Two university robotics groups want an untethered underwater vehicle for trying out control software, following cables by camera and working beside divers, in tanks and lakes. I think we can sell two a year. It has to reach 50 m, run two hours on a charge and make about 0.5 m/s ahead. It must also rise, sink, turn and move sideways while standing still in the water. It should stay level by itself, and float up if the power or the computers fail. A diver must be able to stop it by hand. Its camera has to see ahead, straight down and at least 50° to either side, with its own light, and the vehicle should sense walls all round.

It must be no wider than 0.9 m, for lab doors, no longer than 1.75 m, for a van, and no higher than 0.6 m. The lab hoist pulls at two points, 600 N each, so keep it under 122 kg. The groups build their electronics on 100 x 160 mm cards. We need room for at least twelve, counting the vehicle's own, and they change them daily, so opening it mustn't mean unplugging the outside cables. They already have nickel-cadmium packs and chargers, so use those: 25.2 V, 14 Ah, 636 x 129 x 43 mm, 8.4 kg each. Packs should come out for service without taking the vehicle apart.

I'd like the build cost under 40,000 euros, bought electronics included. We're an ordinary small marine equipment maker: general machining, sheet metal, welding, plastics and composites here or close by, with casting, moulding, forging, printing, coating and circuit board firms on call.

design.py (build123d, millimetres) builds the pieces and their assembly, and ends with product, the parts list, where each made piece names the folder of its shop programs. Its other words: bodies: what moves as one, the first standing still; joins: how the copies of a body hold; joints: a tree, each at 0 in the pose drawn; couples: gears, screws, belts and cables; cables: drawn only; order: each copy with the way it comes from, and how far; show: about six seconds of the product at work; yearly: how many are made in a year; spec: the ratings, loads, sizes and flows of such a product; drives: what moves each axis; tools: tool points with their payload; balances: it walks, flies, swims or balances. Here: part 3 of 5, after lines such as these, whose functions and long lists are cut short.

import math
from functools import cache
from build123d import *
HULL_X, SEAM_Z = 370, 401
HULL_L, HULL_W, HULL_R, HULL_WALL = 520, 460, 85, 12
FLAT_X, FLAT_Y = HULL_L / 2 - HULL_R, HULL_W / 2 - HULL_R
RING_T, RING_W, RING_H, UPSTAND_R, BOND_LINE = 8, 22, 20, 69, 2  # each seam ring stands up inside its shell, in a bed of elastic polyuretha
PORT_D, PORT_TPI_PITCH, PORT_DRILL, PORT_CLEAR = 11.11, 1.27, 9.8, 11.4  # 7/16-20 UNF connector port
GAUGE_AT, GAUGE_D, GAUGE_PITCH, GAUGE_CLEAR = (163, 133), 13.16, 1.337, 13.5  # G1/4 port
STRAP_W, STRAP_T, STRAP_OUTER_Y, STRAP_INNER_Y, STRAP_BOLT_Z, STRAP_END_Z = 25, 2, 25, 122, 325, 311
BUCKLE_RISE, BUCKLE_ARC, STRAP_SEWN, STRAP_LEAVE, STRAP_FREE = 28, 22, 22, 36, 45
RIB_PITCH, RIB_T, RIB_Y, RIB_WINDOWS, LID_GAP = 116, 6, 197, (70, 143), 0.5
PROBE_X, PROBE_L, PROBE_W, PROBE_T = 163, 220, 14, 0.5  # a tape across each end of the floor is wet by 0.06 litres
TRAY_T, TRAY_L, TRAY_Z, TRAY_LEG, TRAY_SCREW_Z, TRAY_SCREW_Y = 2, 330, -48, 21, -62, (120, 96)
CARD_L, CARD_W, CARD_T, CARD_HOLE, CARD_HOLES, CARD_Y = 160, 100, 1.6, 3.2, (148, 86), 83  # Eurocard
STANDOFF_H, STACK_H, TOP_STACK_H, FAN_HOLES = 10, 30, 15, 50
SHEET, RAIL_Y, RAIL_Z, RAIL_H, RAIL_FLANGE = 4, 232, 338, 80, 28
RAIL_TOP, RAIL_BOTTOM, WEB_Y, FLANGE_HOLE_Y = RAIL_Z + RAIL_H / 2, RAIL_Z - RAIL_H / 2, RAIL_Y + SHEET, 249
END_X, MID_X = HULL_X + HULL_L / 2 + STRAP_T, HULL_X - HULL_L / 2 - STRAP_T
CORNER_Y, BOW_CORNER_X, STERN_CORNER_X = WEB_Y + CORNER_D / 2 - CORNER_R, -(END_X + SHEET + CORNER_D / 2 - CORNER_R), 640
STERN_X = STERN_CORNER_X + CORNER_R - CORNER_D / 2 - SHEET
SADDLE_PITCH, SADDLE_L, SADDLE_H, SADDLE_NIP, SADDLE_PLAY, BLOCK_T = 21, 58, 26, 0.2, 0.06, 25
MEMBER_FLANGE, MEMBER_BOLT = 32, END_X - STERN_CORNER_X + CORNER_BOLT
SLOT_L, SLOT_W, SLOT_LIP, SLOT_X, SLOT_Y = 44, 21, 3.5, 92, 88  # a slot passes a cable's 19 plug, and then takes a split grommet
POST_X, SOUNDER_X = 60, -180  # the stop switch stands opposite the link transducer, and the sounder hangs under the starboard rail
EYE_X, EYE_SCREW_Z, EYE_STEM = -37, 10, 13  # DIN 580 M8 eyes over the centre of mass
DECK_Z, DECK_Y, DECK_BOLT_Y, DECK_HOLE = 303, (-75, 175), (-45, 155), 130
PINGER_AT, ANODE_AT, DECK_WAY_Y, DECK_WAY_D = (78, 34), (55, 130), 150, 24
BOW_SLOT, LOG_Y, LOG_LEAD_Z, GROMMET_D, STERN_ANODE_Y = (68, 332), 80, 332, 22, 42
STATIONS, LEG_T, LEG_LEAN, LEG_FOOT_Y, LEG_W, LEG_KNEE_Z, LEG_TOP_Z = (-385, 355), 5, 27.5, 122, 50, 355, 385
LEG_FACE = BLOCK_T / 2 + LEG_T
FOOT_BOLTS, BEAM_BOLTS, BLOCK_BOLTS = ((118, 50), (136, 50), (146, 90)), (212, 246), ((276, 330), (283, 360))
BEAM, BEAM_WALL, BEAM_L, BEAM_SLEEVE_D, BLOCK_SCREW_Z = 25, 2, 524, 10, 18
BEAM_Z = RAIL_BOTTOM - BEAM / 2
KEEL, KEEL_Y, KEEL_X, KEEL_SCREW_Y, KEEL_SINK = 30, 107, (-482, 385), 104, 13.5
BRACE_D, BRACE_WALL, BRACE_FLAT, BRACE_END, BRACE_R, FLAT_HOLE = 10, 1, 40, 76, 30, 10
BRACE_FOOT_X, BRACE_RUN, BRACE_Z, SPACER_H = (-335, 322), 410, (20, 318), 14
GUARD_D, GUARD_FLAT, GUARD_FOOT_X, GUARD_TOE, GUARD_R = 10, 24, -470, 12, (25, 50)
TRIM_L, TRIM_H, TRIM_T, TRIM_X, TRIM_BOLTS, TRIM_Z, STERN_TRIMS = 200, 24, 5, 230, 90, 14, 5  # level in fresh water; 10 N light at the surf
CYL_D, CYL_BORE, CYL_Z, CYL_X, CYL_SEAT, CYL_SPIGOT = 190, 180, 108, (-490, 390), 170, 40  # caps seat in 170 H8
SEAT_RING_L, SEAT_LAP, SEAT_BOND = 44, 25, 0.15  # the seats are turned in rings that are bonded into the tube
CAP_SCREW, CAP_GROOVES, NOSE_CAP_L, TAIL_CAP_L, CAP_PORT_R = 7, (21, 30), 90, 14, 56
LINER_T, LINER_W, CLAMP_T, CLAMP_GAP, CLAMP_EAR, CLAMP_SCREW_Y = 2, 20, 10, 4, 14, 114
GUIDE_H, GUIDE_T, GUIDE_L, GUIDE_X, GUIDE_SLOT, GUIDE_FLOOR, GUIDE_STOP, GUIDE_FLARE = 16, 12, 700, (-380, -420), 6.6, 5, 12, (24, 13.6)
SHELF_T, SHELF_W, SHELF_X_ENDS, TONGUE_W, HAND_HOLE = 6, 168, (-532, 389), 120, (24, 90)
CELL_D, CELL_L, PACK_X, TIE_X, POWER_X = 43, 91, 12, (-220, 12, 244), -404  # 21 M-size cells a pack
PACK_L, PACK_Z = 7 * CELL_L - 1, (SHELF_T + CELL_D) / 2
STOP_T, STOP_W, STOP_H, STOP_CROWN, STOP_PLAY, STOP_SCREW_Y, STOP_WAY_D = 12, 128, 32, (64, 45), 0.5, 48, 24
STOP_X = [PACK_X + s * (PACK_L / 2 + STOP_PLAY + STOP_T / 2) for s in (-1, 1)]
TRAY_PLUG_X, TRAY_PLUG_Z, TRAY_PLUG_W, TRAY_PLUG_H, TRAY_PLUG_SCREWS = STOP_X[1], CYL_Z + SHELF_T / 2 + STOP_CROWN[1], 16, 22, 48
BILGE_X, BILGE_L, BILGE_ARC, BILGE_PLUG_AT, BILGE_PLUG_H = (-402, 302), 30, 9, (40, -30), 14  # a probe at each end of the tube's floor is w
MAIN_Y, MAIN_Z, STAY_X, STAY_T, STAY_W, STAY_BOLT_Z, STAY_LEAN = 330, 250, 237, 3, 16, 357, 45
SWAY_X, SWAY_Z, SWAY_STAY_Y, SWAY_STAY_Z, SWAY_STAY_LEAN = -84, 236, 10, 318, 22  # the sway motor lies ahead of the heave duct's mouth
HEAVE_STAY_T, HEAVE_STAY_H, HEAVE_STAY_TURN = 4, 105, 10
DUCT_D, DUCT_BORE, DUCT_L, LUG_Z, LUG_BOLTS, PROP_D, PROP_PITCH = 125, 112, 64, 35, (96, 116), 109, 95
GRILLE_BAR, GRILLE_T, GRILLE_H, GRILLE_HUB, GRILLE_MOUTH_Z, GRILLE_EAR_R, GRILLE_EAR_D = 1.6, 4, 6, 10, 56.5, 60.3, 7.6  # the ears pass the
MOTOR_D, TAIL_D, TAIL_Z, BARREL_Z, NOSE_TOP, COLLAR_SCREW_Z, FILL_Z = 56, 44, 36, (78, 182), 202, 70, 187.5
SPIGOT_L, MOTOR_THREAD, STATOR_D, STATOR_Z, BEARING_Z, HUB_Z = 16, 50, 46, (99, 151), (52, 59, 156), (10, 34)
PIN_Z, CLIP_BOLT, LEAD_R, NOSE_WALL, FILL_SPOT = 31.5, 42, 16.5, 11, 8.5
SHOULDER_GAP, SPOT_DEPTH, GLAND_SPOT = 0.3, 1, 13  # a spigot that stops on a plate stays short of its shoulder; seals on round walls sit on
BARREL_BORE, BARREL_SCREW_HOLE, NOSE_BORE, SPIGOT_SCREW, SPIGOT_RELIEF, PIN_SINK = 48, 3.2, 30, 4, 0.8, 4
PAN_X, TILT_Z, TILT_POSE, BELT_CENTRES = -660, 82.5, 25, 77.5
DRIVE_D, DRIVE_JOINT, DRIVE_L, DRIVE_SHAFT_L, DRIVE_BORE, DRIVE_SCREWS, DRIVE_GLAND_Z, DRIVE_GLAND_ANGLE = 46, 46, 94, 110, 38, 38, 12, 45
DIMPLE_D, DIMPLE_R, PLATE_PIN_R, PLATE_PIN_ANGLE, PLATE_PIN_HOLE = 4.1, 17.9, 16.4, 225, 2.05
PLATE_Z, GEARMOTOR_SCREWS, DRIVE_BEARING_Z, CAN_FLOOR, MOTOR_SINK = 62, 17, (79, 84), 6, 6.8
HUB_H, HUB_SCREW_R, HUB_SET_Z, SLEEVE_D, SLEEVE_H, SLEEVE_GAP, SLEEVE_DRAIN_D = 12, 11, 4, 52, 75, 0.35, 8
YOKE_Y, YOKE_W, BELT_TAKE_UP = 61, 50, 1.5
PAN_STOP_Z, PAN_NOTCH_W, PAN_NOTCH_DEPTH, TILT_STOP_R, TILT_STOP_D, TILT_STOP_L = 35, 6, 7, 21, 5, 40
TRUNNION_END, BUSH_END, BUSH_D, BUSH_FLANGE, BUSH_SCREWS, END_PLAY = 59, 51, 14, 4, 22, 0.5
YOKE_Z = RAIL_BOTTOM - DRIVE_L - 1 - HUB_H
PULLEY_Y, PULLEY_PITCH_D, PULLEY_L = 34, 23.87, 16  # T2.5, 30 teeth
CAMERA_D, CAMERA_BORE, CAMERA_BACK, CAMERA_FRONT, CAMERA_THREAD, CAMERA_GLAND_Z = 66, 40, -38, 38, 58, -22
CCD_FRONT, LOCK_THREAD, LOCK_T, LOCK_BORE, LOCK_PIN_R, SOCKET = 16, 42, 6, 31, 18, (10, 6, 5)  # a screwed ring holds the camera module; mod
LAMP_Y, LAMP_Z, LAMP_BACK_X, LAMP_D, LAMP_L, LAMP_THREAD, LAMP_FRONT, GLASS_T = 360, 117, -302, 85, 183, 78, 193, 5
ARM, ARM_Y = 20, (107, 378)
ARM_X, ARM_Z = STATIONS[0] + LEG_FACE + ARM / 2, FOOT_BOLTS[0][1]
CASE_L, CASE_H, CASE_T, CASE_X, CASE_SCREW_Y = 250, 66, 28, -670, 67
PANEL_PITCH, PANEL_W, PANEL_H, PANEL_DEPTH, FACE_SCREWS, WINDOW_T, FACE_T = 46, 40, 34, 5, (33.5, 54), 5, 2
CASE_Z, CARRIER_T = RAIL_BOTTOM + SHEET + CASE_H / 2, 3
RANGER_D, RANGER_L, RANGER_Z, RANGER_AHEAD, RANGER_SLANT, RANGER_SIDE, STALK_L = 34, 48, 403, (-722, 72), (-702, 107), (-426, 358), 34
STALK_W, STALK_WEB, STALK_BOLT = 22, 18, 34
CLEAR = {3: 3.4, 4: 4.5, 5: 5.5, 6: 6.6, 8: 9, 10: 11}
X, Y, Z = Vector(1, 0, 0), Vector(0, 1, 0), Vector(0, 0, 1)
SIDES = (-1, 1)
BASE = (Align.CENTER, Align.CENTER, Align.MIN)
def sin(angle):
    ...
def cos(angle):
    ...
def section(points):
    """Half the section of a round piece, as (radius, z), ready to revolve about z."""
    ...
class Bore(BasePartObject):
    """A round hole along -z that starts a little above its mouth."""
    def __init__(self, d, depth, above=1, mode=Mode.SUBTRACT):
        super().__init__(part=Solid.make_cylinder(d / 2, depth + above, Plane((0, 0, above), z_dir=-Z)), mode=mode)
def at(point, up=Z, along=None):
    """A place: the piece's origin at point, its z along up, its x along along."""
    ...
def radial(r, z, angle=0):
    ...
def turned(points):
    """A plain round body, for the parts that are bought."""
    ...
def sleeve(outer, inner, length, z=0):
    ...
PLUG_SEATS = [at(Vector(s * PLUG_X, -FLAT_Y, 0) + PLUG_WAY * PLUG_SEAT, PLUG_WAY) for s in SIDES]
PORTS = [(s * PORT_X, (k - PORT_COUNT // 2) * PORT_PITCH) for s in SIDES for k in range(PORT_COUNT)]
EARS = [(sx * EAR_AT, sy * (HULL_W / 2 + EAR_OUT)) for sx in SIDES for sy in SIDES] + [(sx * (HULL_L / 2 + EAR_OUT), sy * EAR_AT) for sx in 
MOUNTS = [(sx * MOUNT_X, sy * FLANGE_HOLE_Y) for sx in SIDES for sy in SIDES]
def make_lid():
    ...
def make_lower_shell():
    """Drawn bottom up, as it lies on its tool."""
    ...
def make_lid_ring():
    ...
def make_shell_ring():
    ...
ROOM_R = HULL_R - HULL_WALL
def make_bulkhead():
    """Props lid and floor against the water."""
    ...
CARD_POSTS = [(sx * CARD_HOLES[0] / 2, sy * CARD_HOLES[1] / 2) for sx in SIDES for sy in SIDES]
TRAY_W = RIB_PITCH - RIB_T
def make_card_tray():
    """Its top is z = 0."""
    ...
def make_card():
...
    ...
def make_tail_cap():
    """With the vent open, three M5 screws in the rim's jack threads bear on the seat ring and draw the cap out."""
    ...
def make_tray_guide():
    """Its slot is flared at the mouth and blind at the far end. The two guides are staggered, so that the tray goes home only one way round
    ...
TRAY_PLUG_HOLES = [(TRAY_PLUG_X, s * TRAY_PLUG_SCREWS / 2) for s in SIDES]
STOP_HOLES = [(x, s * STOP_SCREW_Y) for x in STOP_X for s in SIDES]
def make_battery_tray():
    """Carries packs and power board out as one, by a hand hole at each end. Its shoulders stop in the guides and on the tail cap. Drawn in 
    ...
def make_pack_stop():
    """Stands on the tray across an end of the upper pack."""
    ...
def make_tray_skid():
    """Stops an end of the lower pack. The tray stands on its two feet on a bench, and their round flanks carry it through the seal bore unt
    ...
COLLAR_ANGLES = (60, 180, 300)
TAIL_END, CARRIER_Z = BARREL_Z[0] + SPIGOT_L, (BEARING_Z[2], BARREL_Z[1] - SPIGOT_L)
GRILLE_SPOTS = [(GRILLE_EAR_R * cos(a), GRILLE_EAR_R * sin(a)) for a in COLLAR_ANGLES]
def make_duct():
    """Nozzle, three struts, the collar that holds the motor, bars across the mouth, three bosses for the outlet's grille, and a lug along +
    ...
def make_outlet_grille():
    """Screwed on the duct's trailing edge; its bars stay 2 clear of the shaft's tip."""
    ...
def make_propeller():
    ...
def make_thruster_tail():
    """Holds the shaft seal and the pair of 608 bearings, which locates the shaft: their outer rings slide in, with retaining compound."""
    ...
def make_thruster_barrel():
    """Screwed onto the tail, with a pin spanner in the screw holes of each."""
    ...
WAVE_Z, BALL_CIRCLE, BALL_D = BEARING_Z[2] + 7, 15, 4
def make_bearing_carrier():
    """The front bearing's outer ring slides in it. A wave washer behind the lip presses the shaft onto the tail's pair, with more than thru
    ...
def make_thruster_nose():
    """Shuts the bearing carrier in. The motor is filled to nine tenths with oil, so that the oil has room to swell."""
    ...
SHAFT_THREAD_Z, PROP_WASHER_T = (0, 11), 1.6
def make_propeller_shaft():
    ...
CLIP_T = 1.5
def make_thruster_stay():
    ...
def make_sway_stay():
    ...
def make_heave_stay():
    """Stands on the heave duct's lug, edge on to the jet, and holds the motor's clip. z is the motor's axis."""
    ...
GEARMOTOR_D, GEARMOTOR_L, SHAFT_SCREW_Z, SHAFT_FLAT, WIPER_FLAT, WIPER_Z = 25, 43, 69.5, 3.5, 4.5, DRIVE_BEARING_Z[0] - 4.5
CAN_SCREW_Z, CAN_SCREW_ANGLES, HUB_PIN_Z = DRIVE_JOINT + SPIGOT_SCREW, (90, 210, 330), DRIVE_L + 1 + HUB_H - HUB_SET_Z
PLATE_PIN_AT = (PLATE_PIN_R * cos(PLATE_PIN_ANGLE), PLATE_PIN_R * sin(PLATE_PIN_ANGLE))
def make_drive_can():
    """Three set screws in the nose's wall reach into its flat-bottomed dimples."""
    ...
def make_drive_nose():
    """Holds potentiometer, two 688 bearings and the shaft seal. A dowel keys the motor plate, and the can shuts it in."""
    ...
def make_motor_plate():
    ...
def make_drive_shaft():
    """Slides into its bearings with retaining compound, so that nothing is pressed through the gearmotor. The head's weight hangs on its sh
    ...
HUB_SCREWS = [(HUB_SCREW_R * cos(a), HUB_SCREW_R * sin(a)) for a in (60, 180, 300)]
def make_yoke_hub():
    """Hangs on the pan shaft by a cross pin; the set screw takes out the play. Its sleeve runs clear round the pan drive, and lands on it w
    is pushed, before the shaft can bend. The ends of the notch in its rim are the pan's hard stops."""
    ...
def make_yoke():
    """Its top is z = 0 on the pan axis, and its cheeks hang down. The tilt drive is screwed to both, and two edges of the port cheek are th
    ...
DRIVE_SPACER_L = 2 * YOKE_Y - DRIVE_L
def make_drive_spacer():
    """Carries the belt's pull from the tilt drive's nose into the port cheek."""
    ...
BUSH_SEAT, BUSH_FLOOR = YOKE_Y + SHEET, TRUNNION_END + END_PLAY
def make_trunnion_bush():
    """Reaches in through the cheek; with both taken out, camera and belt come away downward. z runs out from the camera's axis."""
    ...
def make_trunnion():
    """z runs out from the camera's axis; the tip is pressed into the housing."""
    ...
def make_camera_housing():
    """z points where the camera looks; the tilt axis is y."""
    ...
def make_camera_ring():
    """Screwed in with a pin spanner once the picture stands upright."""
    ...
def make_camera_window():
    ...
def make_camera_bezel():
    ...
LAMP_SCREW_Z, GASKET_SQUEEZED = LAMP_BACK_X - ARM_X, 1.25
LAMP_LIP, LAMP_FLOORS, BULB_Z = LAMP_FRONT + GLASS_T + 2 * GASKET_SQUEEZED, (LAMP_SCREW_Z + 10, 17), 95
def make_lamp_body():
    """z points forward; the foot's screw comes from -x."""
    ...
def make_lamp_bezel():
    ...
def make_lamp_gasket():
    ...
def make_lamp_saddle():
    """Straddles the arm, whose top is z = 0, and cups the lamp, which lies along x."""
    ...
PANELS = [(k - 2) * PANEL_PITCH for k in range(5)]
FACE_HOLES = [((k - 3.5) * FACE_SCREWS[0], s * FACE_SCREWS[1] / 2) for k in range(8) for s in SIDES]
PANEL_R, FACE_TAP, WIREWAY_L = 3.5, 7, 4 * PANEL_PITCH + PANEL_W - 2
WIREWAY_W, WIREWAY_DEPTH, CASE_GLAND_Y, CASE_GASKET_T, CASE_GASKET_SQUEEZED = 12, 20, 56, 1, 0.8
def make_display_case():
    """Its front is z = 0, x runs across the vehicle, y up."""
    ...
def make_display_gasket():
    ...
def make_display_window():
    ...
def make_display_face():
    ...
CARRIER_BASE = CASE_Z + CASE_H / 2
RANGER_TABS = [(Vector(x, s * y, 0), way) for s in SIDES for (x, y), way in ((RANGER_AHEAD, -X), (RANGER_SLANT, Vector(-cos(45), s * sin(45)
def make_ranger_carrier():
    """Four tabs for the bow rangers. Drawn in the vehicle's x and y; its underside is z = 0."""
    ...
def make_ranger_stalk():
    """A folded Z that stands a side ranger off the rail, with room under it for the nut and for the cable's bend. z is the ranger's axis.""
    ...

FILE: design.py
# ---------------------------------------------------------------- bought parts, modelled simply

def keyed(head, key, top, depth):
    with BuildPart() as part:
        revolve(section(head), Axis.Z)
        with BuildSketch(Plane.XY.offset(top)):
            RegularPolygon(key / 2, 6, major_radius=False)
        extrude(amount=-depth, mode=Mode.SUBTRACT)
    return part.part


@cache
def cap_screw(d, length):
    head, key = {3: (5.5, 2.5), 4: (7, 3), 5: (8.5, 4), 6: (10, 5), 8: (13, 6)}[d]
    return keyed([(0, -length), (d / 2, -length, -0.4), (d / 2, 0), (head / 2, 0), (head / 2, d, -0.1 * d), (0, d)], key, d, 0.55 * d)


@cache
def button_screw(d, length):
    head, key = {3: (5.7, 2), 4: (7.6, 2.5), 5: (9.5, 3), 6: (10.5, 4)}[d]
    return keyed([(0, -length), (d / 2, -length, -0.4), (d / 2, 0), (head / 2, 0), (head / 2, 0.1 * d), (key * 0.65, 0.55 * d), (0, 0.55 * d)], key, 0.55 * d, 0.33 * d)


@cache
def sunk_screw(d, length):
    return keyed([(0, -length), (d / 2, -length, -0.4), (d / 2, -0.62 * d), (1.12 * d, 0), (0, 0)], 2 * d / 3, 0, 0.45 * d)


@cache
def set_screw(d, length):
    return keyed([(0, -length), (d / 2, -length, -0.4), (d / 2, 0), (0, 0)], d / 2, 0, 1.9)


@cache
def nut(d, thin=False):
    flats, high, top = {5: (8, 4.7, 6.2), 6: (10, 5.2, 7), 8: (13, 6.8, 9.2), 10: (16, 5, 5)}[d]
    with BuildPart() as part:
        with BuildSketch():
            RegularPolygon(flats / 2, 6, major_radius=False)
        extrude(amount=high)
        if not thin:
            Cylinder(0.46 * flats, top, align=BASE)
        Hole(d / 2)
    return part.part


def o_ring(bore, cord):
    with BuildPart() as part:
        Torus((bore + cord) / 2, cord / 2)
    return part.part


def fitting(d, stem, flats, body):
    """A threaded stem below z = 0, a hexagon, and a round body of (radius, z) above it."""
    with BuildPart() as part:
        revolve(section([(0, -stem), (d / 2, -stem, -0.5), (d / 2, 1), *body, (0, body[-1][1])]), Axis.Z)
        with BuildSketch():
            RegularPolygon(flats / 2, 6, major_radius=False)
        extrude(amount=4)
    return part.part


def stemmed(d, stem, body):
    return turned([(0, -stem), (d / 2, -stem, -0.5), (d / 2, 0), *body, (0, body[-1][1])])


CONNECTOR_H, PENETRATOR_H = 26, 12


def make_lock_nut(d, flats):
    with BuildPart() as part:
        with BuildSketch():
            RegularPolygon(flats / 2, 6, major_radius=False)
            Circle(d / 2, mode=Mode.SUBTRACT)
        extrude(amount=6)
    return part.part


def make_connector(stem=14):
    return fitting(PORT_D, stem, 19, [(7.5, 1), (7.5, 8), (9.5, 8), (9.5, 21, -1), (5, 21), (4.5, CONNECTOR_H)])


def make_penetrator():
    return fitting(8, 8, 11, [(5, 1), (5, 8), (3.5, PENETRATOR_H)])


def make_pillar(length):
    """Male-female, M3."""
    with BuildPart() as part:
        with BuildSketch():
            RegularPolygon(2.75, 6, major_radius=False)
        extrude(amount=length)
        Cylinder(1.5, 6, align=(Align.CENTER, Align.CENTER, Align.MAX))
        with Locations((0, 0, length)):
            Bore(3, 6.5)
    return part.part


def make_module(blocks):
    """A bought Eurocard with its larger parts, as (x, y, length, width, height)."""
    with BuildPart() as part:
        add(make_card())
        for x, y, length, width, height in blocks:
            with Locations((x, y, CARD_T)):
                Box(length, width, height, align=BASE)
    return part.part


def make_stator():
    with BuildPart() as part:
        add(sleeve(STATOR_D, 26, STATOR_Z[1] - STATOR_Z[0], STATOR_Z[0]))
        with Locations((0, LEAD_R, STATOR_Z[1])):
            Bore(2.1, 4)
    return part.part


def make_hall_ring():
    """Its peg in the stator sets the commutation's timing."""
    with BuildPart() as part:
        add(sleeve(STATOR_D - 0.1, 27, 4, STATOR_Z[1]))
        with Locations((0, LEAD_R, STATOR_Z[1] - 3)):
            Cylinder(1, 4, align=BASE)
        with Locations((-LEAD_R, 0, STATOR_Z[1] + 4)):
            Bore(4, 4)  # the phase leads pass here
    return part.part


def dowel(d, length):
    return turned([(0, 0), (d / 2, 0, -0.1 * d), (d / 2, length, -0.1 * d), (0, length)])


def make_tube_plug():
    with BuildPart() as part:
        with BuildSketch():
            RectangleRounded(BEAM - 0.2, BEAM - 0.2, BEAM_WALL + 0.5)
        extrude(amount=2.5)
        with BuildSketch():
            RectangleRounded(BEAM - 2 * BEAM_WALL + 0.04, BEAM - 2 * BEAM_WALL + 0.04, 1)
        extrude(amount=-10)
    return part.part


def make_grommet(hole):
    r = hole / 2
    return turned([(r - 2, -SHEET - 2.5), (r - 0.4, -SHEET - 2.5), (r + 0.7, -SHEET - 0.5), (r + 0.7, -SHEET), (r, -SHEET), (r, 0), (r + 1.5, 0), (r + 1.5, 1.5, 1), (r - 2, 1.5)])


def make_slot_grommet():
    with BuildPart() as part:
        for z, height, grow in ((0, 1.5, 3), (-SHEET, SHEET, 0), (-SHEET - 1.5, 1.5, 1.4)):
            with BuildSketch(Plane.XY.offset(z)):
                SlotOverall(SLOT_L + grow, SLOT_W + grow)
                SlotOverall(SLOT_L - 2 * SLOT_LIP, SLOT_W - 2 * SLOT_LIP, mode=Mode.SUBTRACT)
            extrude(amount=height)
    return part.part


def make_fan():
    with BuildPart() as part:
        with BuildSketch():
            RectangleRounded(60, 60, 4)
            Circle(28, mode=Mode.SUBTRACT)
            Circle(13)
            with PolarLocations(20, 7):
                Rectangle(18, 2, rotation=20)
        extrude(amount=15)
        with Locations(*[(s * FAN_HOLES / 2, s * FAN_HOLES / 2, 15) for s in SIDES]):
            Bore(CLEAR[4], 15)
    return part.part


def make_eye_bolt():
    with BuildPart() as part:
        add(stemmed(8, EYE_STEM, [(10, 0), (10, 3), (6, 7)]))
        with Locations((0, 0, 18.5)):
            Torus(14, 4, rotation=(90, 0, 0))
    return part.part


LOG_H = 40


def make_log_frame():
    """A stem, and a ring about x with a pivot on one spoke."""
    with BuildPart() as part:
        add(stemmed(8, 15, [(8, 0), (8, 5), (4, 8), (4, LOG_H - 21)]))
        with Locations(at((0, 0, LOG_H), X)):
            add(sleeve(46, 41, 24, -12))
            add(turned([(0, -12), (5, -12), (5, -8), (1.5, -8), (1.5, 8), (3, 8), (3, 10), (0, 10)]))
        with Locations((-10.5, 0, LOG_H)):
            Box(3, 2, 42)
    return part.part


def make_log_impeller():
    with BuildPart() as part:
        Cylinder(5, 15.6)
        with PolarLocations(11.5, 4):
            Box(14, 1, 12, rotation=(35, 0, 0))
        Hole(1.55)
    return part.part


def make_panel():
    with BuildPart() as part:
        with BuildSketch():
            RectangleRounded(PANEL_W - 1, PANEL_H - 1, PANEL_R)
        extrude(amount=PANEL_DEPTH)
        with Locations(FLIP):
            Box(*SOCKET, align=BASE)
    return part.part


def make_leak_probe():
    with BuildPart() as part:
        Box(PROBE_W, PROBE_L, PROBE_T, align=BASE)
    return part.part


# ---------------------------------------------------------------- where each copy stands; its z is the way that it comes from

PLACES = {}


def place(name, *spots):
    PLACES.setdefault(name, []).extend(spots)


def fasten(bolt, lock, joints):
    """Bolts as (the point under the head, the way that the head looks, the grip), each with its nut."""
    for point, way, grip in joints:
        place(bolt, at(point, way))
        place(lock, at(Vector(point) - way * grip, -way))


def within(frames, *spots):
    return [frame * spot for frame in frames for spot in spots]


def upright(x, side, y=0, z=0):
    """The place of a flat piece that stands across the vehicle."""
    return at((x, side * y, z), X * side, Y * side)


HOME, FLIP = Location(), Rot(180, 0, 0)
LEGS = [(x, s) for x in STATIONS for s in SIDES]

# Keel, legs and braces
place("Left keel", Pos(0, -KEEL_Y, 0))
place("Right keel", Pos(0, KEEL_Y, 0))
place("Cradle", *[upright(x, 1) for x in STATIONS])
place("Keel screw", *[at((x, s * KEEL_SCREW_Y, 0.03), -Z) for x, s in LEGS])
place("Trim weight", *[at((TRIM_X, s * (KEEL_Y - KEEL / 2), TRIM_Z), -Y * s) for s in SIDES])
fasten("Trim bolt", "Trim nut", [((TRIM_X + k * TRIM_BOLTS / 2, s * (KEEL_Y + KEEL / 2), TRIM_Z), Y * s, KEEL + TRIM_T) for s in SIDES for k in SIDES])
place("Clamp liner", *[upright(x, 1, 0, CYL_Z) * Rot(0, 0, turn - LINER_ARC / 2) for turn in (270, 90) for x in STATIONS])
place("Cylinder clamp", *[upright(x, 1, 0, CYL_Z) for x in STATIONS])
place("Clamp screw", *[Pos(x, s * CLAMP_SCREW_Y, CYL_Z + CLAMP_GAP / 2 + CLAMP_EAR) for x, s in LEGS])
place("Leg plate", *[upright(x + k * (LEG_FACE - LEG_T / 2), s) for k in SIDES for x, s in LEGS])
place("Cross beam", *[Pos(x, 0, BEAM_Z) for x in STATIONS])
place("Beam sleeve", *[at((x - BEAM / 2, s * y, BEAM_Z), X) for x, s in LEGS for y in BEAM_BOLTS])
place("Tube plug", *[at((x, s * BEAM_L / 2, BEAM_Z), Y * s) for x, s in LEGS])
place("Lamp arm", *[Pos(ARM_X, 0, ARM_Z) * Rot(0, 0, 90 - 90 * s) for s in SIDES])
place("Leg block", *[upright(x, s) for x, s in LEGS])
place("Lifting block", *[upright(EYE_X, s) for s in SIDES])
place("Block screw", *[at((x, s * RAIL_Y, RAIL_Z + k * BLOCK_SCREW_Z), -Y * s) for x, s in LEGS for k in SIDES], *[at((EYE_X, s * RAIL_Y, RAIL_Z + k * EYE_SCREW_Z), -Y * s) for s in SIDES for k in SIDES])
fasten("Arm bolt", "Arm nut", [((STATIONS[0] - LEG_FACE, s * y, z), -X, 2 * LEG_FACE + ARM) for s in SIDES for y, z in FOOT_BOLTS[:2]])
fasten("Leg bolt", "Leg nut", [((x - LEG_FACE, s * y, z), -X, 2 * LEG_FACE) for x, s in LEGS for y, z in (*FOOT_BOLTS[2 * (x < 0):], *[(y, BEAM_Z) for y in BEAM_BOLTS])])
fasten("Block bolt", "Block nut", [((x - LEG_FACE, s * y, z), -X, 2 * LEG_FACE) for x, s in LEGS for y, z in BLOCK_BOLTS])
for s in SIDES:
    for x, run, gap in ((BRACE_FOOT_X[1], -BRACE_RUN, 0), (BRACE_FOOT_X[0], BRACE_RUN, SPACER_H)):
        slope, foot = Vector(run, 0, BRACE_Z[1] - BRACE_Z[0]), KEEL_Y + KEEL / 2 + gap
        place("Brace", at((x, s * (foot + BRACE_WALL), BRACE_Z[0]), slope.cross(Y * s), slope.normalized()))
        place("Spacer", at((x, s * (foot - gap), BRACE_Z[0]), Y * s) if gap else at((x + run, s * RAIL_Y, BRACE_Z[1]), -Y * s))
        place("Long brace screw" if gap else "Short brace screw", at((x, s * (foot + 2 * BRACE_WALL), BRACE_Z[0]), Y * s))
        fasten("Short brace bolt" if gap else "Long brace bolt", "Brace nut", [((x + run, s * WEB_Y, BRACE_Z[1]), Y * s, SHEET + 2 * BRACE_WALL + SPACER_H - gap)])
for s in SIDES:
    ahead = Vector(GUARD_WAY.X, s * GUARD_WAY.Y, 0)
    place("Bow guard", at((GUARD_FOOT_X, s * KEEL_Y, 0), ahead.cross(Z), ahead))
    place("Spacer", Pos(GUARD_TOP_AT[0], s * GUARD_TOP_AT[1], RAIL_BOTTOM + SHEET))
    place("Guard screw", Pos(GUARD_FOOT_X, s * KEEL_Y, KEEL + GUARD_FLAT_T))
    fasten("Guard bolt", "Guard nut", [((GUARD_TOP_AT[0], s * GUARD_TOP_AT[1], GUARD_HIGH + GUARD_FLAT_T / 2), Z, GUARD_FLAT_T + SPACER_H + SHEET)])

# Upper frame
CORNERS = [Pos(x, s * CORNER_Y, RAIL_Z) * Rot(0, 0, turn) for x, s, turn in ((BOW_CORNER_X, -1, 180), (BOW_CORNER_X, 1, 90), (STERN_CORNER_X, -1, 270), (STERN_CORNER_X, 1, 0))]
BOW_WEB_X, STERN_WEB_X = -END_X - SHEET, STERN_X + SHEET
SADDLES = [(Vector(x, s * WEB_Y, RAIL_Z), Y * s) for x in RAIL_SADDLES for s in SIDES] + [(Vector(x, s * END_SADDLE_Y, RAIL_Z), way) for x, way in ((BOW_WEB_X, -X), (STERN_WEB_X, X)) for s in SIDES]
place("Side rail", *[at((0, s * RAIL_Y, RAIL_Z), Y * s) for s in SIDES])
place("Cross member", upright(SHEET - MID_X, -1, 0, RAIL_Z), upright(MID_X - SHEET, 1, 0, RAIL_Z), upright(END_X + SHEET, -1, 0, RAIL_Z))
fasten("Member bolt", "Member nut", [((h * (MID_X + MEMBER_BOLT), s * WEB_Y, RAIL_Z + k * SADDLE_PITCH), Y * s, 2 * SHEET) for h in SIDES for s in SIDES for k in SIDES])
place("Bow beam", Pos(0, 0, RAIL_BOTTOM))
place("Stern beam", upright(STERN_X, 1, 0, RAIL_Z))
STERN_HOLE_X = STERN_X + FLANGE_HOLE_Y - RAIL_Y
place("Trim weight", *[at((STERN_HOLE_X, 0, RAIL_TOP + k * TRIM_T), Z, Y) for k in range(STERN_TRIMS)])
fasten("Stern trim bolt", "Trim nut", [((STERN_HOLE_X, s * TRIM_BOLTS / 2, RAIL_TOP + STERN_TRIMS * TRIM_T), Z, STERN_TRIMS * TRIM_T + SHEET) for s in SIDES])
place("Corner bar", *CORNERS)
place("Corner pad", *CORNERS)
place("Corner saddle", *[at(point, Z.cross(way), Z) for point, way in SADDLES])
for k, (point, way) in enumerate(SADDLES):
    shared = k in (2, 3)  # these bolts also hold the aft cross member
    fasten("Long saddle bolt" if shared else "Saddle bolt", "Saddle nut", [(point + way * SADDLE_H + Z * z, way, SADDLE_H + SHEET * (1 + shared)) for z in SADDLE_BOLTS])

place("Thruster deck", Pos(0, 0, DECK_Z))
fasten("Deck bolt", "Deck nut", [((s * (MID_X - 2 * SHEET), y, RAIL_Z), -X * s, 2 * SHEET) for s in SIDES for y in DECK_BOLT_Y])

# Battery cylinder
TUBE = at((CYL_X[0] + SEAT_RING_L, 0, CYL_Z), X, Y)
CAPS = [upright(x, s, 0, CYL_Z) for x, s in zip(CYL_X, SIDES)]
CAP_FITTINGS = {name: CAPS[1] * Pos(x, y, TAIL_CAP_L) for name, (x, y) in CAP_PORTS.items()}
WIRED_PORTS = ("thrusters", "stop", "control", "charger", "computers")
POWER_PILLAR_H = 10
POWER = Pos(POWER_X, 0, CYL_Z + SHELF_T / 2 + POWER_PILLAR_H)
place("Battery tube", TUBE)
place("Seat ring", *CAPS)
place("Nose cap", CAPS[0])
place("Tail cap", CAPS[1])
place("Cap seal", *within(CAPS, *[Pos(0, 0, -z - 2.4) for z in CAP_GROOVES]))
for name, cap in zip(("Nose screw", "Cap screw"), CAPS):
    place(name, *[cap * radial(CYL_D / 2, -CAP_SCREW, a) for a in CAP_SCREW_ANGLES])
place("Cap connector", *[CAP_FITTINGS[name] for name in WIRED_PORTS])
place("Cap vent", CAP_FITTINGS["vent"])
place("Relief valve", CAP_FITTINGS["relief"])
place("Tray guide", *[at((x, s * GUIDE_Y, CYL_Z), X, Z * s) for s, x in zip(SIDES, GUIDE_X)])
place("Battery tray", Pos(0, 0, CYL_Z))
for name in ("Pack stop", "Tray skid"):
    place(name, *[upright(x, 1, 0, CYL_Z) for x in STOP_X])
place("Pack stop screw", *[Pos(x, y, CYL_Z + SHELF_T / 2 + STOP_H) for x, y in STOP_HOLES])
place("Tray plug", Pos(TRAY_PLUG_X, 0, TRAY_PLUG_Z))
place("Tray plug screw", *[Pos(x, y, TRAY_PLUG_Z + 3) for x, y in TRAY_PLUG_HOLES])
place("Bilge probe", *[at((x, 0, CYL_Z), X, -Z) for x in BILGE_X])
place("Bilge plug", CAPS[1] * Pos(*BILGE_PLUG_AT) * FLIP)
place("Battery pack", *[at((PACK_X, 0, CYL_Z + s * PACK_Z), Z * s) for s in SIDES])
place("Pack tie", *[upright(x, 1, 0, CYL_Z) for x in TIE_X])
place("Power board", POWER)
place("Short pillar", *within([POWER], *[Pos(x, y, -POWER_PILLAR_H) for x, y in CARD_POSTS]))
place("Power board screw", *within([POWER], *[Pos(x, y, CARD_T) for x, y in CARD_POSTS]))

# Thrusters: port, starboard, heave, sway
THRUSTERS = [at((STATIONS[1] + BLOCK_T / 2 + LUG_Z, s * MAIN_Y, MAIN_Z), -X, -Y * s) for s in SIDES]
THRUSTERS += [at((0, 0, DECK_Z + SHEET - LUG_Z), Z, Y), at((SWAY_X, SWAY_FACE_Y - LUG_Z - BLOCK_T, SWAY_Z), Y, Z)]
for name in ("Duct", "Propeller", "Thruster tail", "Thruster barrel", "Bearing carrier", "Thruster nose", "Propeller shaft", "Stator", "Rotor", "Hall ring", "Shaft seal"):
    place(name, *THRUSTERS)
for name in ("608 inner ring", "608 outer ring"):
    place(name, *within(THRUSTERS, *[Pos(0, 0, z) for z in BEARING_Z]))
place("Wave washer", *within(THRUSTERS, Pos(0, 0, WAVE_Z)))
place("Barrel seal", *within(THRUSTERS, Pos(0, 0, BARREL_Z[0] + 3.3)))
place("Nose seal", *within(THRUSTERS, Pos(0, 0, BARREL_Z[1] - 12.3)))
place("Barrel screw", *within(THRUSTERS, *[radial(MOTOR_D / 2, BARREL_Z[1] - SPIGOT_SCREW, a) for a in COLLAR_ANGLES]))
place("Lead bush", *within(THRUSTERS, *[Pos(s * LEAD_R, 0, CARRIER_Z[0]) for s in SIDES]))
place("Drive pin", *within(THRUSTERS, radial(-10, PIN_Z)))
place("Propeller washer", *within(THRUSTERS, Pos(0, 0, HUB_Z[0]) * FLIP))
place("Propeller nut", *within(PLACES["Propeller washer"], Pos(0, 0, PROP_WASHER_T)))
place("Outlet grille", *THRUSTERS)
place("Grille screw", *within(THRUSTERS, *[Pos(x, y, -GRILLE_H) * FLIP for x, y in GRILLE_SPOTS]))
place("Collar screw", *within(THRUSTERS, *[radial(MOTOR_D / 2 - 1.5, COLLAR_SCREW_Z, a) for a in COLLAR_ANGLES]))
place("Oil plug seal", *within(THRUSTERS, radial(MOTOR_D / 2 - SPOT_DEPTH, FILL_Z)))
place("Oil plug", *within(PLACES["Oil plug seal"], Pos(0, 0, 1)))
place("Thruster connector", *within(THRUSTERS, Pos(0, 0, NOSE_TOP)))
fasten("Main lug bolt", "Main lug nut", [((STATIONS[1] - LEG_FACE, s * y, z), -X, 2 * LEG_FACE) for s in SIDES for y, z in LUG_HOLES])
fasten("Lug bolt", "Lug nut", [((0, r, DECK_Z + SHEET + BLOCK_T + HEAVE_STAY_T), Z, HEAVE_STAY_T + BLOCK_T + SHEET) for r in LUG_BOLTS] + [((SWAY_X, SWAY_FACE_Y - BLOCK_T, SWAY_Z + r), -Y, BLOCK_T + SHEET) for r in LUG_BOLTS])
HEAVE_STAY, SWAY_STAY = THRUSTERS[2] * Pos(0, 0, LUG_Z + BLOCK_T) * Rot(0, 0, -HEAVE_STAY_TURN), at((SWAY_X, SWAY_STAY_Y, SWAY_Z), -Y, X)
place("Thruster stay", *[upright(STAY_X, s, MAIN_Y, MAIN_Z) for s in SIDES])
place("Heave stay", HEAVE_STAY)
place("Sway stay", SWAY_STAY)
place("Motor clip", *within(PLACES["Thruster stay"], Rot(0, 0, 90 + STAY_LEAN)), HEAVE_STAY * Pos(0, 0, HEAVE_STAY_H), SWAY_STAY * Rot(0, 0, 90 + SWAY_STAY_LEAN))
for clip, t in zip(PLACES["Motor clip"], (STAY_T, STAY_T, HEAVE_STAY_T, STAY_T)):
    place("Stay bolt", clip * at((CLIP_BOLT, -CLIP_T - t, 0), -Y))
    place("Stay nut", clip * at((CLIP_BOLT, CLIP_T, 0), Y))
fasten("Stay bolt", "Stay nut", [((STAY_X, s * (WEB_Y + STAY_T), STAY_BOLT_Z), Y * s, STAY_T + SHEET) for s in SIDES] + [((-MID_X, SWAY_STAY_Y, SWAY_STAY_Z), -X, STAY_T + SHEET)])

# Hulls: fore, aft
HULLS = [Pos(h * HULL_X, 0, SEAM_Z) for h in SIDES]
SHELLS = within(HULLS, FLIP)
BAYS = [at((sx * RIB_PITCH / 2, sy * CARD_Y, TRAY_Z - TRAY_T + STANDOFF_H), Z, Y) for sx in SIDES for sy in SIDES]
LEVELS = (0, CARD_T + STACK_H, 2 * CARD_T + STACK_H + TOP_STACK_H)
FORE_BAYS, AFT_BAYS, UPPER, TOP = within(HULLS[:1], *BAYS), within(HULLS[1:], *BAYS), Pos(0, 0, LEVELS[1]), Pos(0, 0, LEVELS[2])
STACKS = FORE_BAYS[2:] + AFT_BAYS[2:]
for name in ("Lid", "Lid ring", "Shell ring", "Hull seal"):
    place(name, *HULLS)
place("Lower shell", *SHELLS)
place("Shell bond", *HULLS, *SHELLS)
place("Lid screw", *within(HULLS, *[Pos(x, y, RING_T) for x, y in EARS]))
place("Hull mount", *within(HULLS, *[Pos(x, y, RAIL_TOP - SEAM_Z) * FLIP for x, y in MOUNTS]))
place("Mount nut", *within(HULLS, *[Pos(x, y, RAIL_TOP - SHEET - SEAM_Z) * FLIP for x, y in MOUNTS]))
place("Plug gasket", *within(HULLS, *[seat * Pos(0, 0, -0.12) for seat in PLUG_SEATS]))
place("Lid knob", *within(HULLS[:1], *[seat * Pos(0, 0, GASKET_SQUEEZED - 2) for seat in PLUG_SEATS]))
place("Lid plug", *within(HULLS[1:], *[seat * Pos(0, 0, GASKET_SQUEEZED - 2) for seat in PLUG_SEATS]))
place("Hull connector", *within(SHELLS, *[Pos(x, -y, HULL_R) for x, y in PORTS]))
place("Vent plug", SHELLS[0] * Pos(*GAUGE_AT, HULL_R))
place("Depth sensor", SHELLS[1] * Pos(*GAUGE_AT, HULL_R))
place("Connector nut", *within(PLACES["Hull connector"], Pos(0, 0, -HULL_WALL) * FLIP))
place("Gauge nut", *within(PLACES["Vent plug"] + PLACES["Depth sensor"], Pos(0, 0, -HULL_WALL) * FLIP))
for name in ("Bulkhead", "Bulkhead bed", "Bulkhead cap"):
    place(name, *within(HULLS, *[upright(k * RIB_PITCH, 1) for k in (-1, 0, 1)]))
place("Card tray", *within(HULLS, *[Pos(s * RIB_PITCH / 2, 0, TRAY_Z) for s in SIDES]))
place("Tray screw", *within(HULLS, *[at((h * RIB_PITCH / 2 + side * (TRAY_W / 2 - TRAY_T), s * y, TRAY_SCREW_Z), -X * side) for h in SIDES for side, y in zip(SIDES, TRAY_SCREW_Y) for s in SIDES]))
place("Standoff", *within(FORE_BAYS + AFT_BAYS, *[Pos(x, y, -STANDOFF_H) for x, y in CARD_POSTS]))
place("Interface board", FORE_BAYS[0])
place("Attitude unit", FORE_BAYS[1])
place("Driver board", *AFT_BAYS[:2])
place("Converter card", FORE_BAYS[2], AFT_BAYS[2])
place("Transputer card", FORE_BAYS[3], AFT_BAYS[3], *within(AFT_BAYS[2:], UPPER))
place("Ranger card", FORE_BAYS[2] * UPPER)
place("Video card", FORE_BAYS[3] * UPPER)
place("Sensor card", AFT_BAYS[2] * TOP)
place("Modem card", AFT_BAYS[3] * TOP)
place("Pillar", *within(STACKS, *[Pos(x, y, CARD_T) for x, y in CARD_POSTS]))
place("Top pillar", *within(within(AFT_BAYS[2:], UPPER), *[Pos(x, y, CARD_T) for x, y in CARD_POSTS]))
place("Card screw", *within(FORE_BAYS[:2] + within(STACKS[:2], UPPER) + AFT_BAYS[:2] + within(STACKS[2:], TOP), *[Pos(x, y, CARD_T) for x, y in CARD_POSTS]))
place("Fan", *within(HULLS, upright(RIB_PITCH + RIB_T / 2, 1)))
place("Fan screw", *within(PLACES["Fan"], *[Pos(s * FAN_HOLES / 2, s * FAN_HOLES / 2, 15) for s in SIDES]))
place("Leak probe", *within(HULLS, *[Pos(s * PROBE_X, 0, -ROOM_R) for s in SIDES]))
BUCKLE_WAY = Vector(-cos(BUCKLE_RISE), 0, sin(BUCKLE_RISE))
STRAPS = ("Left strap", "Right strap", "Left aft strap", "Right aft strap")
for k, name in enumerate(STRAPS):
    place(name, HULLS[k // 2])
place("Buckle strap", *[hull * Pos(0, s * y, 0) for hull, y in zip(HULLS, (STRAP_OUTER_Y, STRAP_INNER_Y)) for s in SIDES])
place("Buckle", *[at((h * HULL_X - FLAT_X, s * strap_y(h * (FLAT_X + HULL_R * cos(BUCKLE_RISE))), SEAM_Z), Y, BUCKLE_WAY) for h in SIDES for s in SIDES])
STRAP_BOLTS = [(Vector(h * x, s * y, STRAP_BOLT_Z), X * h * out) for h in SIDES for x, y, out in ((END_X + SHEET, STRAP_OUTER_Y, 1), (MID_X - SHEET, STRAP_INNER_Y, -1)) for s in SIDES]
fasten("Strap bolt", "Strap nut", [(point, way, SHEET + STRAP_T + 1) for point, way in STRAP_BOLTS])
place("Strap washer", *[at(point - way * (SHEET + STRAP_T), -way) for point, way in STRAP_BOLTS])

# Camera: pan drive, tilt drive
DRIVE_Z = TILT_Z + BELT_CENTRES
DRIVES = [at((PAN_X, 0, RAIL_BOTTOM), -Z, X), at((PAN_X, YOKE_Y, DRIVE_Z), -Y, -Z)]
SIGHT = Vector(-cos(TILT_POSE), 0, -sin(TILT_POSE))
CAMERA, YOKE = at((PAN_X, 0, TILT_Z), SIGHT, Y.cross(SIGHT)), Pos(PAN_X, 0, YOKE_Z)
PULLEYS = [at((PAN_X, -PULLEY_Y, DRIVE_Z), -Y, -Z), at((PAN_X, -PULLEY_Y, TILT_Z), -Y, -X)]
for name in ("Drive can", "Drive nose", "Motor plate", "Drive shaft", "Gearmotor", "Gearmotor shaft", "Potentiometer", "Potentiometer wiper", "Drive lip seal"):
    place(name, *DRIVES)
for name in ("688 inner ring", "688 outer ring"):
    place(name, *within(DRIVES, *[Pos(0, 0, z) for z in DRIVE_BEARING_Z]))
place("Drive seal", *within(DRIVES, Pos(0, 0, DRIVE_JOINT + 12.3)))
place("Can screw", *within(DRIVES, *[radial(DIMPLE_R + 5, CAN_SCREW_Z, a) for a in CAN_SCREW_ANGLES]))
place("Plate pin", *within(DRIVES, Pos(*PLATE_PIN_AT, PLATE_Z + 8.2) * FLIP))
place("Pan stop screw", DRIVES[0] * radial(DRIVE_D / 2, PAN_STOP_Z, 180))
place("Drive spacer", *within(DRIVES[1:], *[Pos(0, s * DRIVE_SCREWS / 2, DRIVE_L) for s in SIDES]))
place("Spacer screw", *within(PLACES["Drive spacer"], Pos(0, 0, DRIVE_SPACER_L + SHEET)))
place("Motor screw", *within(DRIVES, *[Pos(0, s * GEARMOTOR_SCREWS / 2, PLATE_Z + 3.96) for s in SIDES]))
place("Shaft screw", *within(DRIVES, radial(5.5, SHAFT_SCREW_Z)))
place("Drive screw", *within(DRIVES, *[at((0, s * DRIVE_SCREWS / 2, -SHEET), -Z) for s in SIDES]))
place("Penetrator", *within(DRIVES, radial(DRIVE_D / 2 - SPOT_DEPTH, DRIVE_GLAND_Z, DRIVE_GLAND_ANGLE)), CAMERA * radial(CAMERA_D / 2 - SPOT_DEPTH, CAMERA_GLAND_Z, 90))
place("Yoke", YOKE)
place("Yoke hub", YOKE)
place("Hub screw", *within([YOKE], *[Pos(x, y, -SHEET) * FLIP for x, y in HUB_SCREWS]))
place("Hub set screw", YOKE * radial(SHAFT_FLAT + 12, HUB_SET_Z))
place("Hub pin", YOKE * radial(-15, HUB_SET_Z, 90))
place("Tilt stop pin", CAMERA * radial(YOKE_Y + SHEET - TILT_STOP_L, TILT_STOP_R, -90))
place("Pulley", *PULLEYS)
place("Pulley screw", PULLEYS[0] * radial(SHAFT_FLAT + 6, 3.5), PULLEYS[1] * radial(3.99 + 6, 3.5))
place("Belt", at((PAN_X, -PULLEY_Y - 11.5, (TILT_Z + DRIVE_Z) / 2), -Y, Z))
for name in ("Trunnion", "Trunnion bush"):
    place(name, *[at((PAN_X, 0, TILT_Z), Y * s) for s in SIDES])
place("Bush screw", *within(PLACES["Trunnion bush"], *[Pos(s * BUSH_SCREWS / 2, 0, BUSH_SEAT + BUSH_FLANGE) for s in SIDES]))
for name in ("Camera housing", "Camera window", "Camera bezel", "CCD camera", "Camera ring"):
    place(name, CAMERA)
place("Window seal", CAMERA * Pos(0, 0, CAMERA_FRONT - 0.75))

# Lamps
LAMPS = [at((LAMP_BACK_X, s * LAMP_Y, LAMP_Z), -X, Z) for s in SIDES]
for name in ("Lamp body", "Lamp bezel", "Reflector bulb"):
    place(name, *LAMPS)
place("Lamp glass", *within(LAMPS, Pos(0, 0, LAMP_FRONT + GASKET_SQUEEZED)))
place("Lamp gasket", *within(LAMPS, Pos(0, 0, LAMP_FRONT + GASKET_SQUEEZED / 2), Pos(0, 0, LAMP_LIP - GASKET_SQUEEZED / 2)))
place("Lamp connector", *within(LAMPS, FLIP))
place("Lamp saddle", *[Pos(ARM_X, s * LAMP_Y, ARM_Z + ARM / 2) for s in SIDES])
place("Lamp screw", *[Pos(ARM_X, s * LAMP_Y, ARM_Z - ARM / 2) * FLIP for s in SIDES])

# Display and sensors
DISPLAY = upright(CASE_X - CASE_T, -1, 0, CASE_Z)
LIT = (0, 1, 4)
place("Display case", DISPLAY)
place("Lit panel", *within([DISPLAY], *[Pos(x, 0, -PANEL_DEPTH) for k, x in enumerate(PANELS) if k in LIT]))
place("Dark panel", *within([DISPLAY], *[Pos(x, 0, -PANEL_DEPTH) for k, x in enumerate(PANELS) if k not in LIT]))
place("Display gasket", DISPLAY * Pos(0, 0, (CASE_GASKET_SQUEEZED - CASE_GASKET_T) / 2))
place("Display window", DISPLAY * Pos(0, 0, CASE_GASKET_SQUEEZED))
place("Display face", DISPLAY * Pos(0, 0, CASE_GASKET_SQUEEZED + WINDOW_T))
place("Face screw", *within([DISPLAY], *[Pos(x, y, CASE_GASKET_SQUEEZED + WINDOW_T + FACE_T) for x, y in FACE_HOLES]))
place("Penetrator", DISPLAY * at((-CASE_GLAND_Y, 0, -CASE_T), -Z))
place("Case screw", *[at((CASE_SCREW_X, s * CASE_SCREW_Y, z), way) for z, way in ((CARRIER_BASE + CARRIER_T, Z), (RAIL_BOTTOM, -Z)) for s in SIDES])
place("Ranger carrier", Pos(0, 0, CARRIER_BASE))
STALKS = [at((RANGER_SIDE[0], s * WEB_Y, RANGER_SIDE[1]), Y * s, -Z) for s in SIDES]
place("Ranger stalk", *STALKS)
fasten("Stalk screw", "Stalk nut", [((RANGER_SIDE[0], s * RAIL_Y, RANGER_SIDE[1] - STALK_BOLT), -Y * s, SHEET + CARRIER_T) for s in SIDES])
fasten("Ranger", "Ranger nut", [(origin + Z * RANGER_Z, way, CARRIER_T) for origin, way in RANGER_TABS] + [((SOUNDER_X, FLANGE_HOLE_Y, RAIL_BOTTOM), -Z, SHEET), ((STERN_WEB_X, 0, RAIL_Z), X, SHEET)])
fasten("Ranger", "Ranger nut", [((RANGER_SIDE[0], s * (WEB_Y + STALK_L), RANGER_SIDE[1]), Y * s, CARRIER_T) for s in SIDES])
fasten("Link transducer", "Stem nut", [((POST_X, -FLANGE_HOLE_Y, RAIL_TOP), Z, SHEET)])
fasten("Pinger", "Stem nut", [((*PINGER_AT, DECK_Z + SHEET), Z, SHEET)])
place("Lifting eye", *[Pos(EYE_X, s * FLANGE_HOLE_Y, RAIL_TOP) * Rot(0, 0, 90) for s in SIDES])
fasten("Anode", "Anode nut", [((*ANODE_AT, DECK_Z + SHEET), Z, SHEET), ((STERN_WEB_X, STERN_ANODE_Y, RAIL_Z), X, SHEET)])
LOGS = [at((STERN_HOLE_X, s * LOG_Y, RAIL_BOTTOM), -Z, way) for s, way in zip(SIDES, (X, Y))]
place("Grommet", *[at((STERN_WEB_X, s * LOG_Y, LOG_LEAD_Z), X) for s in SIDES])
place("Deck grommet", Pos(0, DECK_WAY_Y, DECK_Z + SHEET))
place("Slot grommet", *[at((x, s * WEB_Y, RAIL_Z), Y * s) for x in RAIL_SLOTS[::3] for s in SIDES], *[at((BOW_WEB_X, s * BOW_SLOT[0], BOW_SLOT[1]), -X) for s in SIDES])
place("Log frame", *LOGS)
place("Log impeller", *within(LOGS, at((0, 0, LOG_H), X)))
place("Stem nut", *within(LOGS, Pos(0, 0, -SHEET) * FLIP))
fasten("Stop switch", "Stem nut", [((POST_X, FLANGE_HOLE_Y, RAIL_TOP), Z, SHEET)])


def placed(name, shape):
    return [spot * shape for spot in PLACES[name]]


def copies(name, *numbers):
    return [f"{name}-{n}" for n in numbers or range(1, len(PLACES[name]) + 1)]


def spot_of(copy):
    name, _, number = copy.rpartition("-")
    return PLACES[name][int(number) - 1]


def point(frame, x=0, y=0, z=0):
    return (frame * Pos(x, y, z)).position


def axis_of(frame):
    return point(frame, z=1) - frame.position


def listed(vector):
    return [round(v, 4) + 0.0 for v in Vector(vector)]


if __name__ == "__main__":
    assembly = Compound(children=[
        *placed("Lid", make_lid()),  # Lid
        *placed("Lower shell", make_lower_shell()),  # Lower shell
        *placed("Lid ring", make_lid_ring()),  # Lid ring
        *placed("Shell ring", make_shell_ring()),  # Shell ring
        *placed("Bulkhead", make_bulkhead()),  # Bulkhead
        *placed("Card tray", make_card_tray()),  # Card tray
        *placed("Lid knob", make_lid_knob()),  # Lid knob
        *placed("Lid plug", make_lid_plug()),  # Lid plug
        *placed("Plug gasket", make_plug_gasket()),  # Plug gasket
        *placed("Left strap", make_left_strap()),  # Left strap
        *placed("Right strap", make_right_strap()),  # Right strap
        *placed("Left aft strap", make_left_aft_strap()),  # Left aft strap
        *placed("Right aft strap", make_right_aft_strap()),  # Right aft strap
        *placed("Buckle strap", make_buckle_strap()),  # Buckle strap
        *placed("Side rail", make_side_rail()),  # Side rail
        *placed("Cross member", make_cross_member()),  # Cross member
        *placed("Bow beam", make_bow_beam()),  # Bow beam
        *placed("Stern beam", make_stern_beam()),  # Stern beam
        *placed("Corner bar", make_corner_bar()),  # Corner bar
        *placed("Corner pad", make_corner_pad()),  # Corner pad
        *placed("Corner saddle", make_corner_saddle()),  # Corner saddle
        *placed("Thruster deck", make_thruster_deck()),  # Thruster deck
        *placed("Leg plate", make_leg_plate()),  # Leg plate
        *placed("Leg block", make_leg_block()),  # Leg block
        *placed("Lifting block", make_lifting_block()),  # Lifting block
        *placed("Cross beam", make_cross_beam()),  # Cross beam
        *placed("Beam sleeve", make_beam_sleeve()),  # Beam sleeve
        *placed("Lamp arm", make_lamp_arm()),  # Lamp arm
        *placed("Cradle", make_cradle()),  # Cradle
        *placed("Cylinder clamp", make_cylinder_clamp()),  # Cylinder clamp
        *placed("Clamp liner", make_clamp_liner()),  # Clamp liner
        *placed("Left keel", make_left_keel()),  # Left keel
        *placed("Right keel", make_right_keel()),  # Right keel
        *placed("Trim weight", make_trim_weight()),  # Trim weight
        *placed("Brace", make_brace()),  # Brace
        *placed("Bow guard", make_bow_guard()),  # Bow guard
        *placed("Spacer", make_spacer()),  # Spacer
        *placed("Battery tube", make_battery_tube()),  # Battery tube
        *placed("Seat ring", make_seat_ring()),  # Seat ring
        *placed("Nose cap", make_nose_cap()),  # Nose cap
        *placed("Tail cap", make_tail_cap()),  # Tail cap

        *placed("Tray guide", make_tray_guide()),  # Tray guide
        *placed("Battery tray", make_battery_tray()),  # Battery tray
        *placed("Pack stop", make_pack_stop()),  # Pack stop
        *placed("Tray skid", make_tray_skid()),  # Tray skid
        *placed("Duct", make_duct()),  # Duct
        *placed("Outlet grille", make_outlet_grille()),  # Outlet grille
        *placed("Propeller", make_propeller()),  # Propeller
        *placed("Thruster tail", make_thruster_tail()),  # Thruster tail
        *placed("Thruster barrel", make_thruster_barrel()),  # Thruster barrel
        *placed("Bearing carrier", make_bearing_carrier()),  # Bearing carrier
        *placed("Thruster nose", make_thruster_nose()),  # Thruster nose
        *placed("Propeller shaft", make_propeller_shaft()),  # Propeller shaft
        *placed("Thruster stay", make_thruster_stay()),  # Thruster stay
        *placed("Heave stay", make_heave_stay()),  # Heave stay
        *placed("Sway stay", make_sway_stay()),  # Sway stay
        *placed("Drive can", make_drive_can()),  # Drive can
        *placed("Drive nose", make_drive_nose()),  # Drive nose
        *placed("Motor plate", make_motor_plate()),  # Motor plate
        *placed("Drive shaft", make_drive_shaft()),  # Drive shaft
        *placed("Yoke hub", make_yoke_hub()),  # Yoke hub
        *placed("Yoke", make_yoke()),  # Yoke
        *placed("Drive spacer", make_drive_spacer()),  # Drive spacer
        *placed("Trunnion", make_trunnion()),  # Trunnion
        *placed("Trunnion bush", make_trunnion_bush()),  # Trunnion bush
        *placed("Camera housing", make_camera_housing()),  # Camera housing
        *placed("Camera ring", make_camera_ring()),  # Camera ring
        *placed("Camera window", make_camera_window()),  # Camera window
        *placed("Camera bezel", make_camera_bezel()),  # Camera bezel
        *placed("Lamp body", make_lamp_body()),  # Lamp body
        *placed("Lamp bezel", make_lamp_bezel()),  # Lamp bezel
        *placed("Lamp gasket", make_lamp_gasket()),  # Lamp gasket
        *placed("Lamp saddle", make_lamp_saddle()),  # Lamp saddle
        *placed("Display case", make_display_case()),  # Display case
        *placed("Display gasket", make_display_gasket()),  # Display gasket
        *placed("Display window", make_display_window()),  # Display window
        *placed("Display face", make_display_face()),  # Display face
        *placed("Ranger carrier", make_ranger_carrier()),  # Ranger carrier
        *placed("Ranger stalk", make_ranger_stalk()),  # Ranger stalk
        *placed("Power board", make_power_board()),  # Power board
        *placed("Driver board", make_driver_board()),  # Driver board
        *placed("Interface board", make_interface_board()),  # Interface board
        *placed("Trim bolt", cap_screw(6, 45)),  # Trim bolt
        *placed("Stern trim bolt", cap_screw(6, 40)),  # Stern trim bolt
        *placed("Clamp screw", cap_screw(6, 30)),  # Clamp screw
        *placed("Block screw", cap_screw(6, 16)),  # Block screw
        *placed("Arm bolt", cap_screw(6, 65)),  # Arm bolt
        *placed("Leg bolt", cap_screw(6, 45)),  # Leg bolt
        *placed("Block bolt", cap_screw(6, 45)),  # Block bolt
        *placed("Long brace screw", cap_screw(6, 30)),  # Long brace screw
        *placed("Short brace screw", cap_screw(6, 16)),  # Short brace screw
        *placed("Short brace bolt", cap_screw(6, 16)),  # Short brace bolt
        *placed("Long brace bolt", cap_screw(6, 30)),  # Long brace bolt
        *placed("Guard screw", cap_screw(6, 16)),  # Guard screw
        *placed("Guard bolt", cap_screw(6, 30)),  # Guard bolt
        *placed("Member bolt", cap_screw(5, 16)),  # Member bolt
        *placed("Saddle bolt", cap_screw(5, 40)),  # Saddle bolt
        *placed("Long saddle bolt", cap_screw(5, 45)),  # Long saddle bolt
        *placed("Deck bolt", cap_screw(6, 16)),  # Deck bolt
        *placed("Main lug bolt", cap_screw(6, 45)),  # Main lug bolt
        *placed("Lug bolt", cap_screw(6, 45)),  # Lug bolt
        *placed("Stay bolt", cap_screw(5, 16)),  # Stay bolt
        *placed("Lid screw", cap_screw(4, 16)),  # Lid screw
        *placed("Tray screw", cap_screw(4, 6)),  # Tray screw
        *placed("Card screw", cap_screw(3, 6)),  # Card screw
        *placed("Power board screw", cap_screw(3, 6)),  # Power board screw
        *placed("Fan screw", cap_screw(4, 20)),  # Fan screw
        *placed("Strap bolt", cap_screw(5, 16)),  # Strap bolt
        *placed("Drive screw", cap_screw(4, 12)),  # Drive screw
        *placed("Spacer screw", cap_screw(4, 40)),  # Spacer screw
        *placed("Pan stop screw", cap_screw(3, 4)),  # Pan stop screw
        *placed("Tray plug screw", cap_screw(3, 10)),  # Tray plug screw
        *placed("Pack stop screw", cap_screw(5, 50)),  # Pack stop screw
        *placed("Lamp screw", cap_screw(8, 45)),  # Lamp screw
        *placed("Case screw", cap_screw(4, 12)),  # Case screw
        *placed("Cap screw", button_screw(5, 16)),  # Cap screw
        *placed("Nose screw", button_screw(5, 16)),  # Nose screw
        *placed("Bush screw", button_screw(3, 8)),  # Bush screw
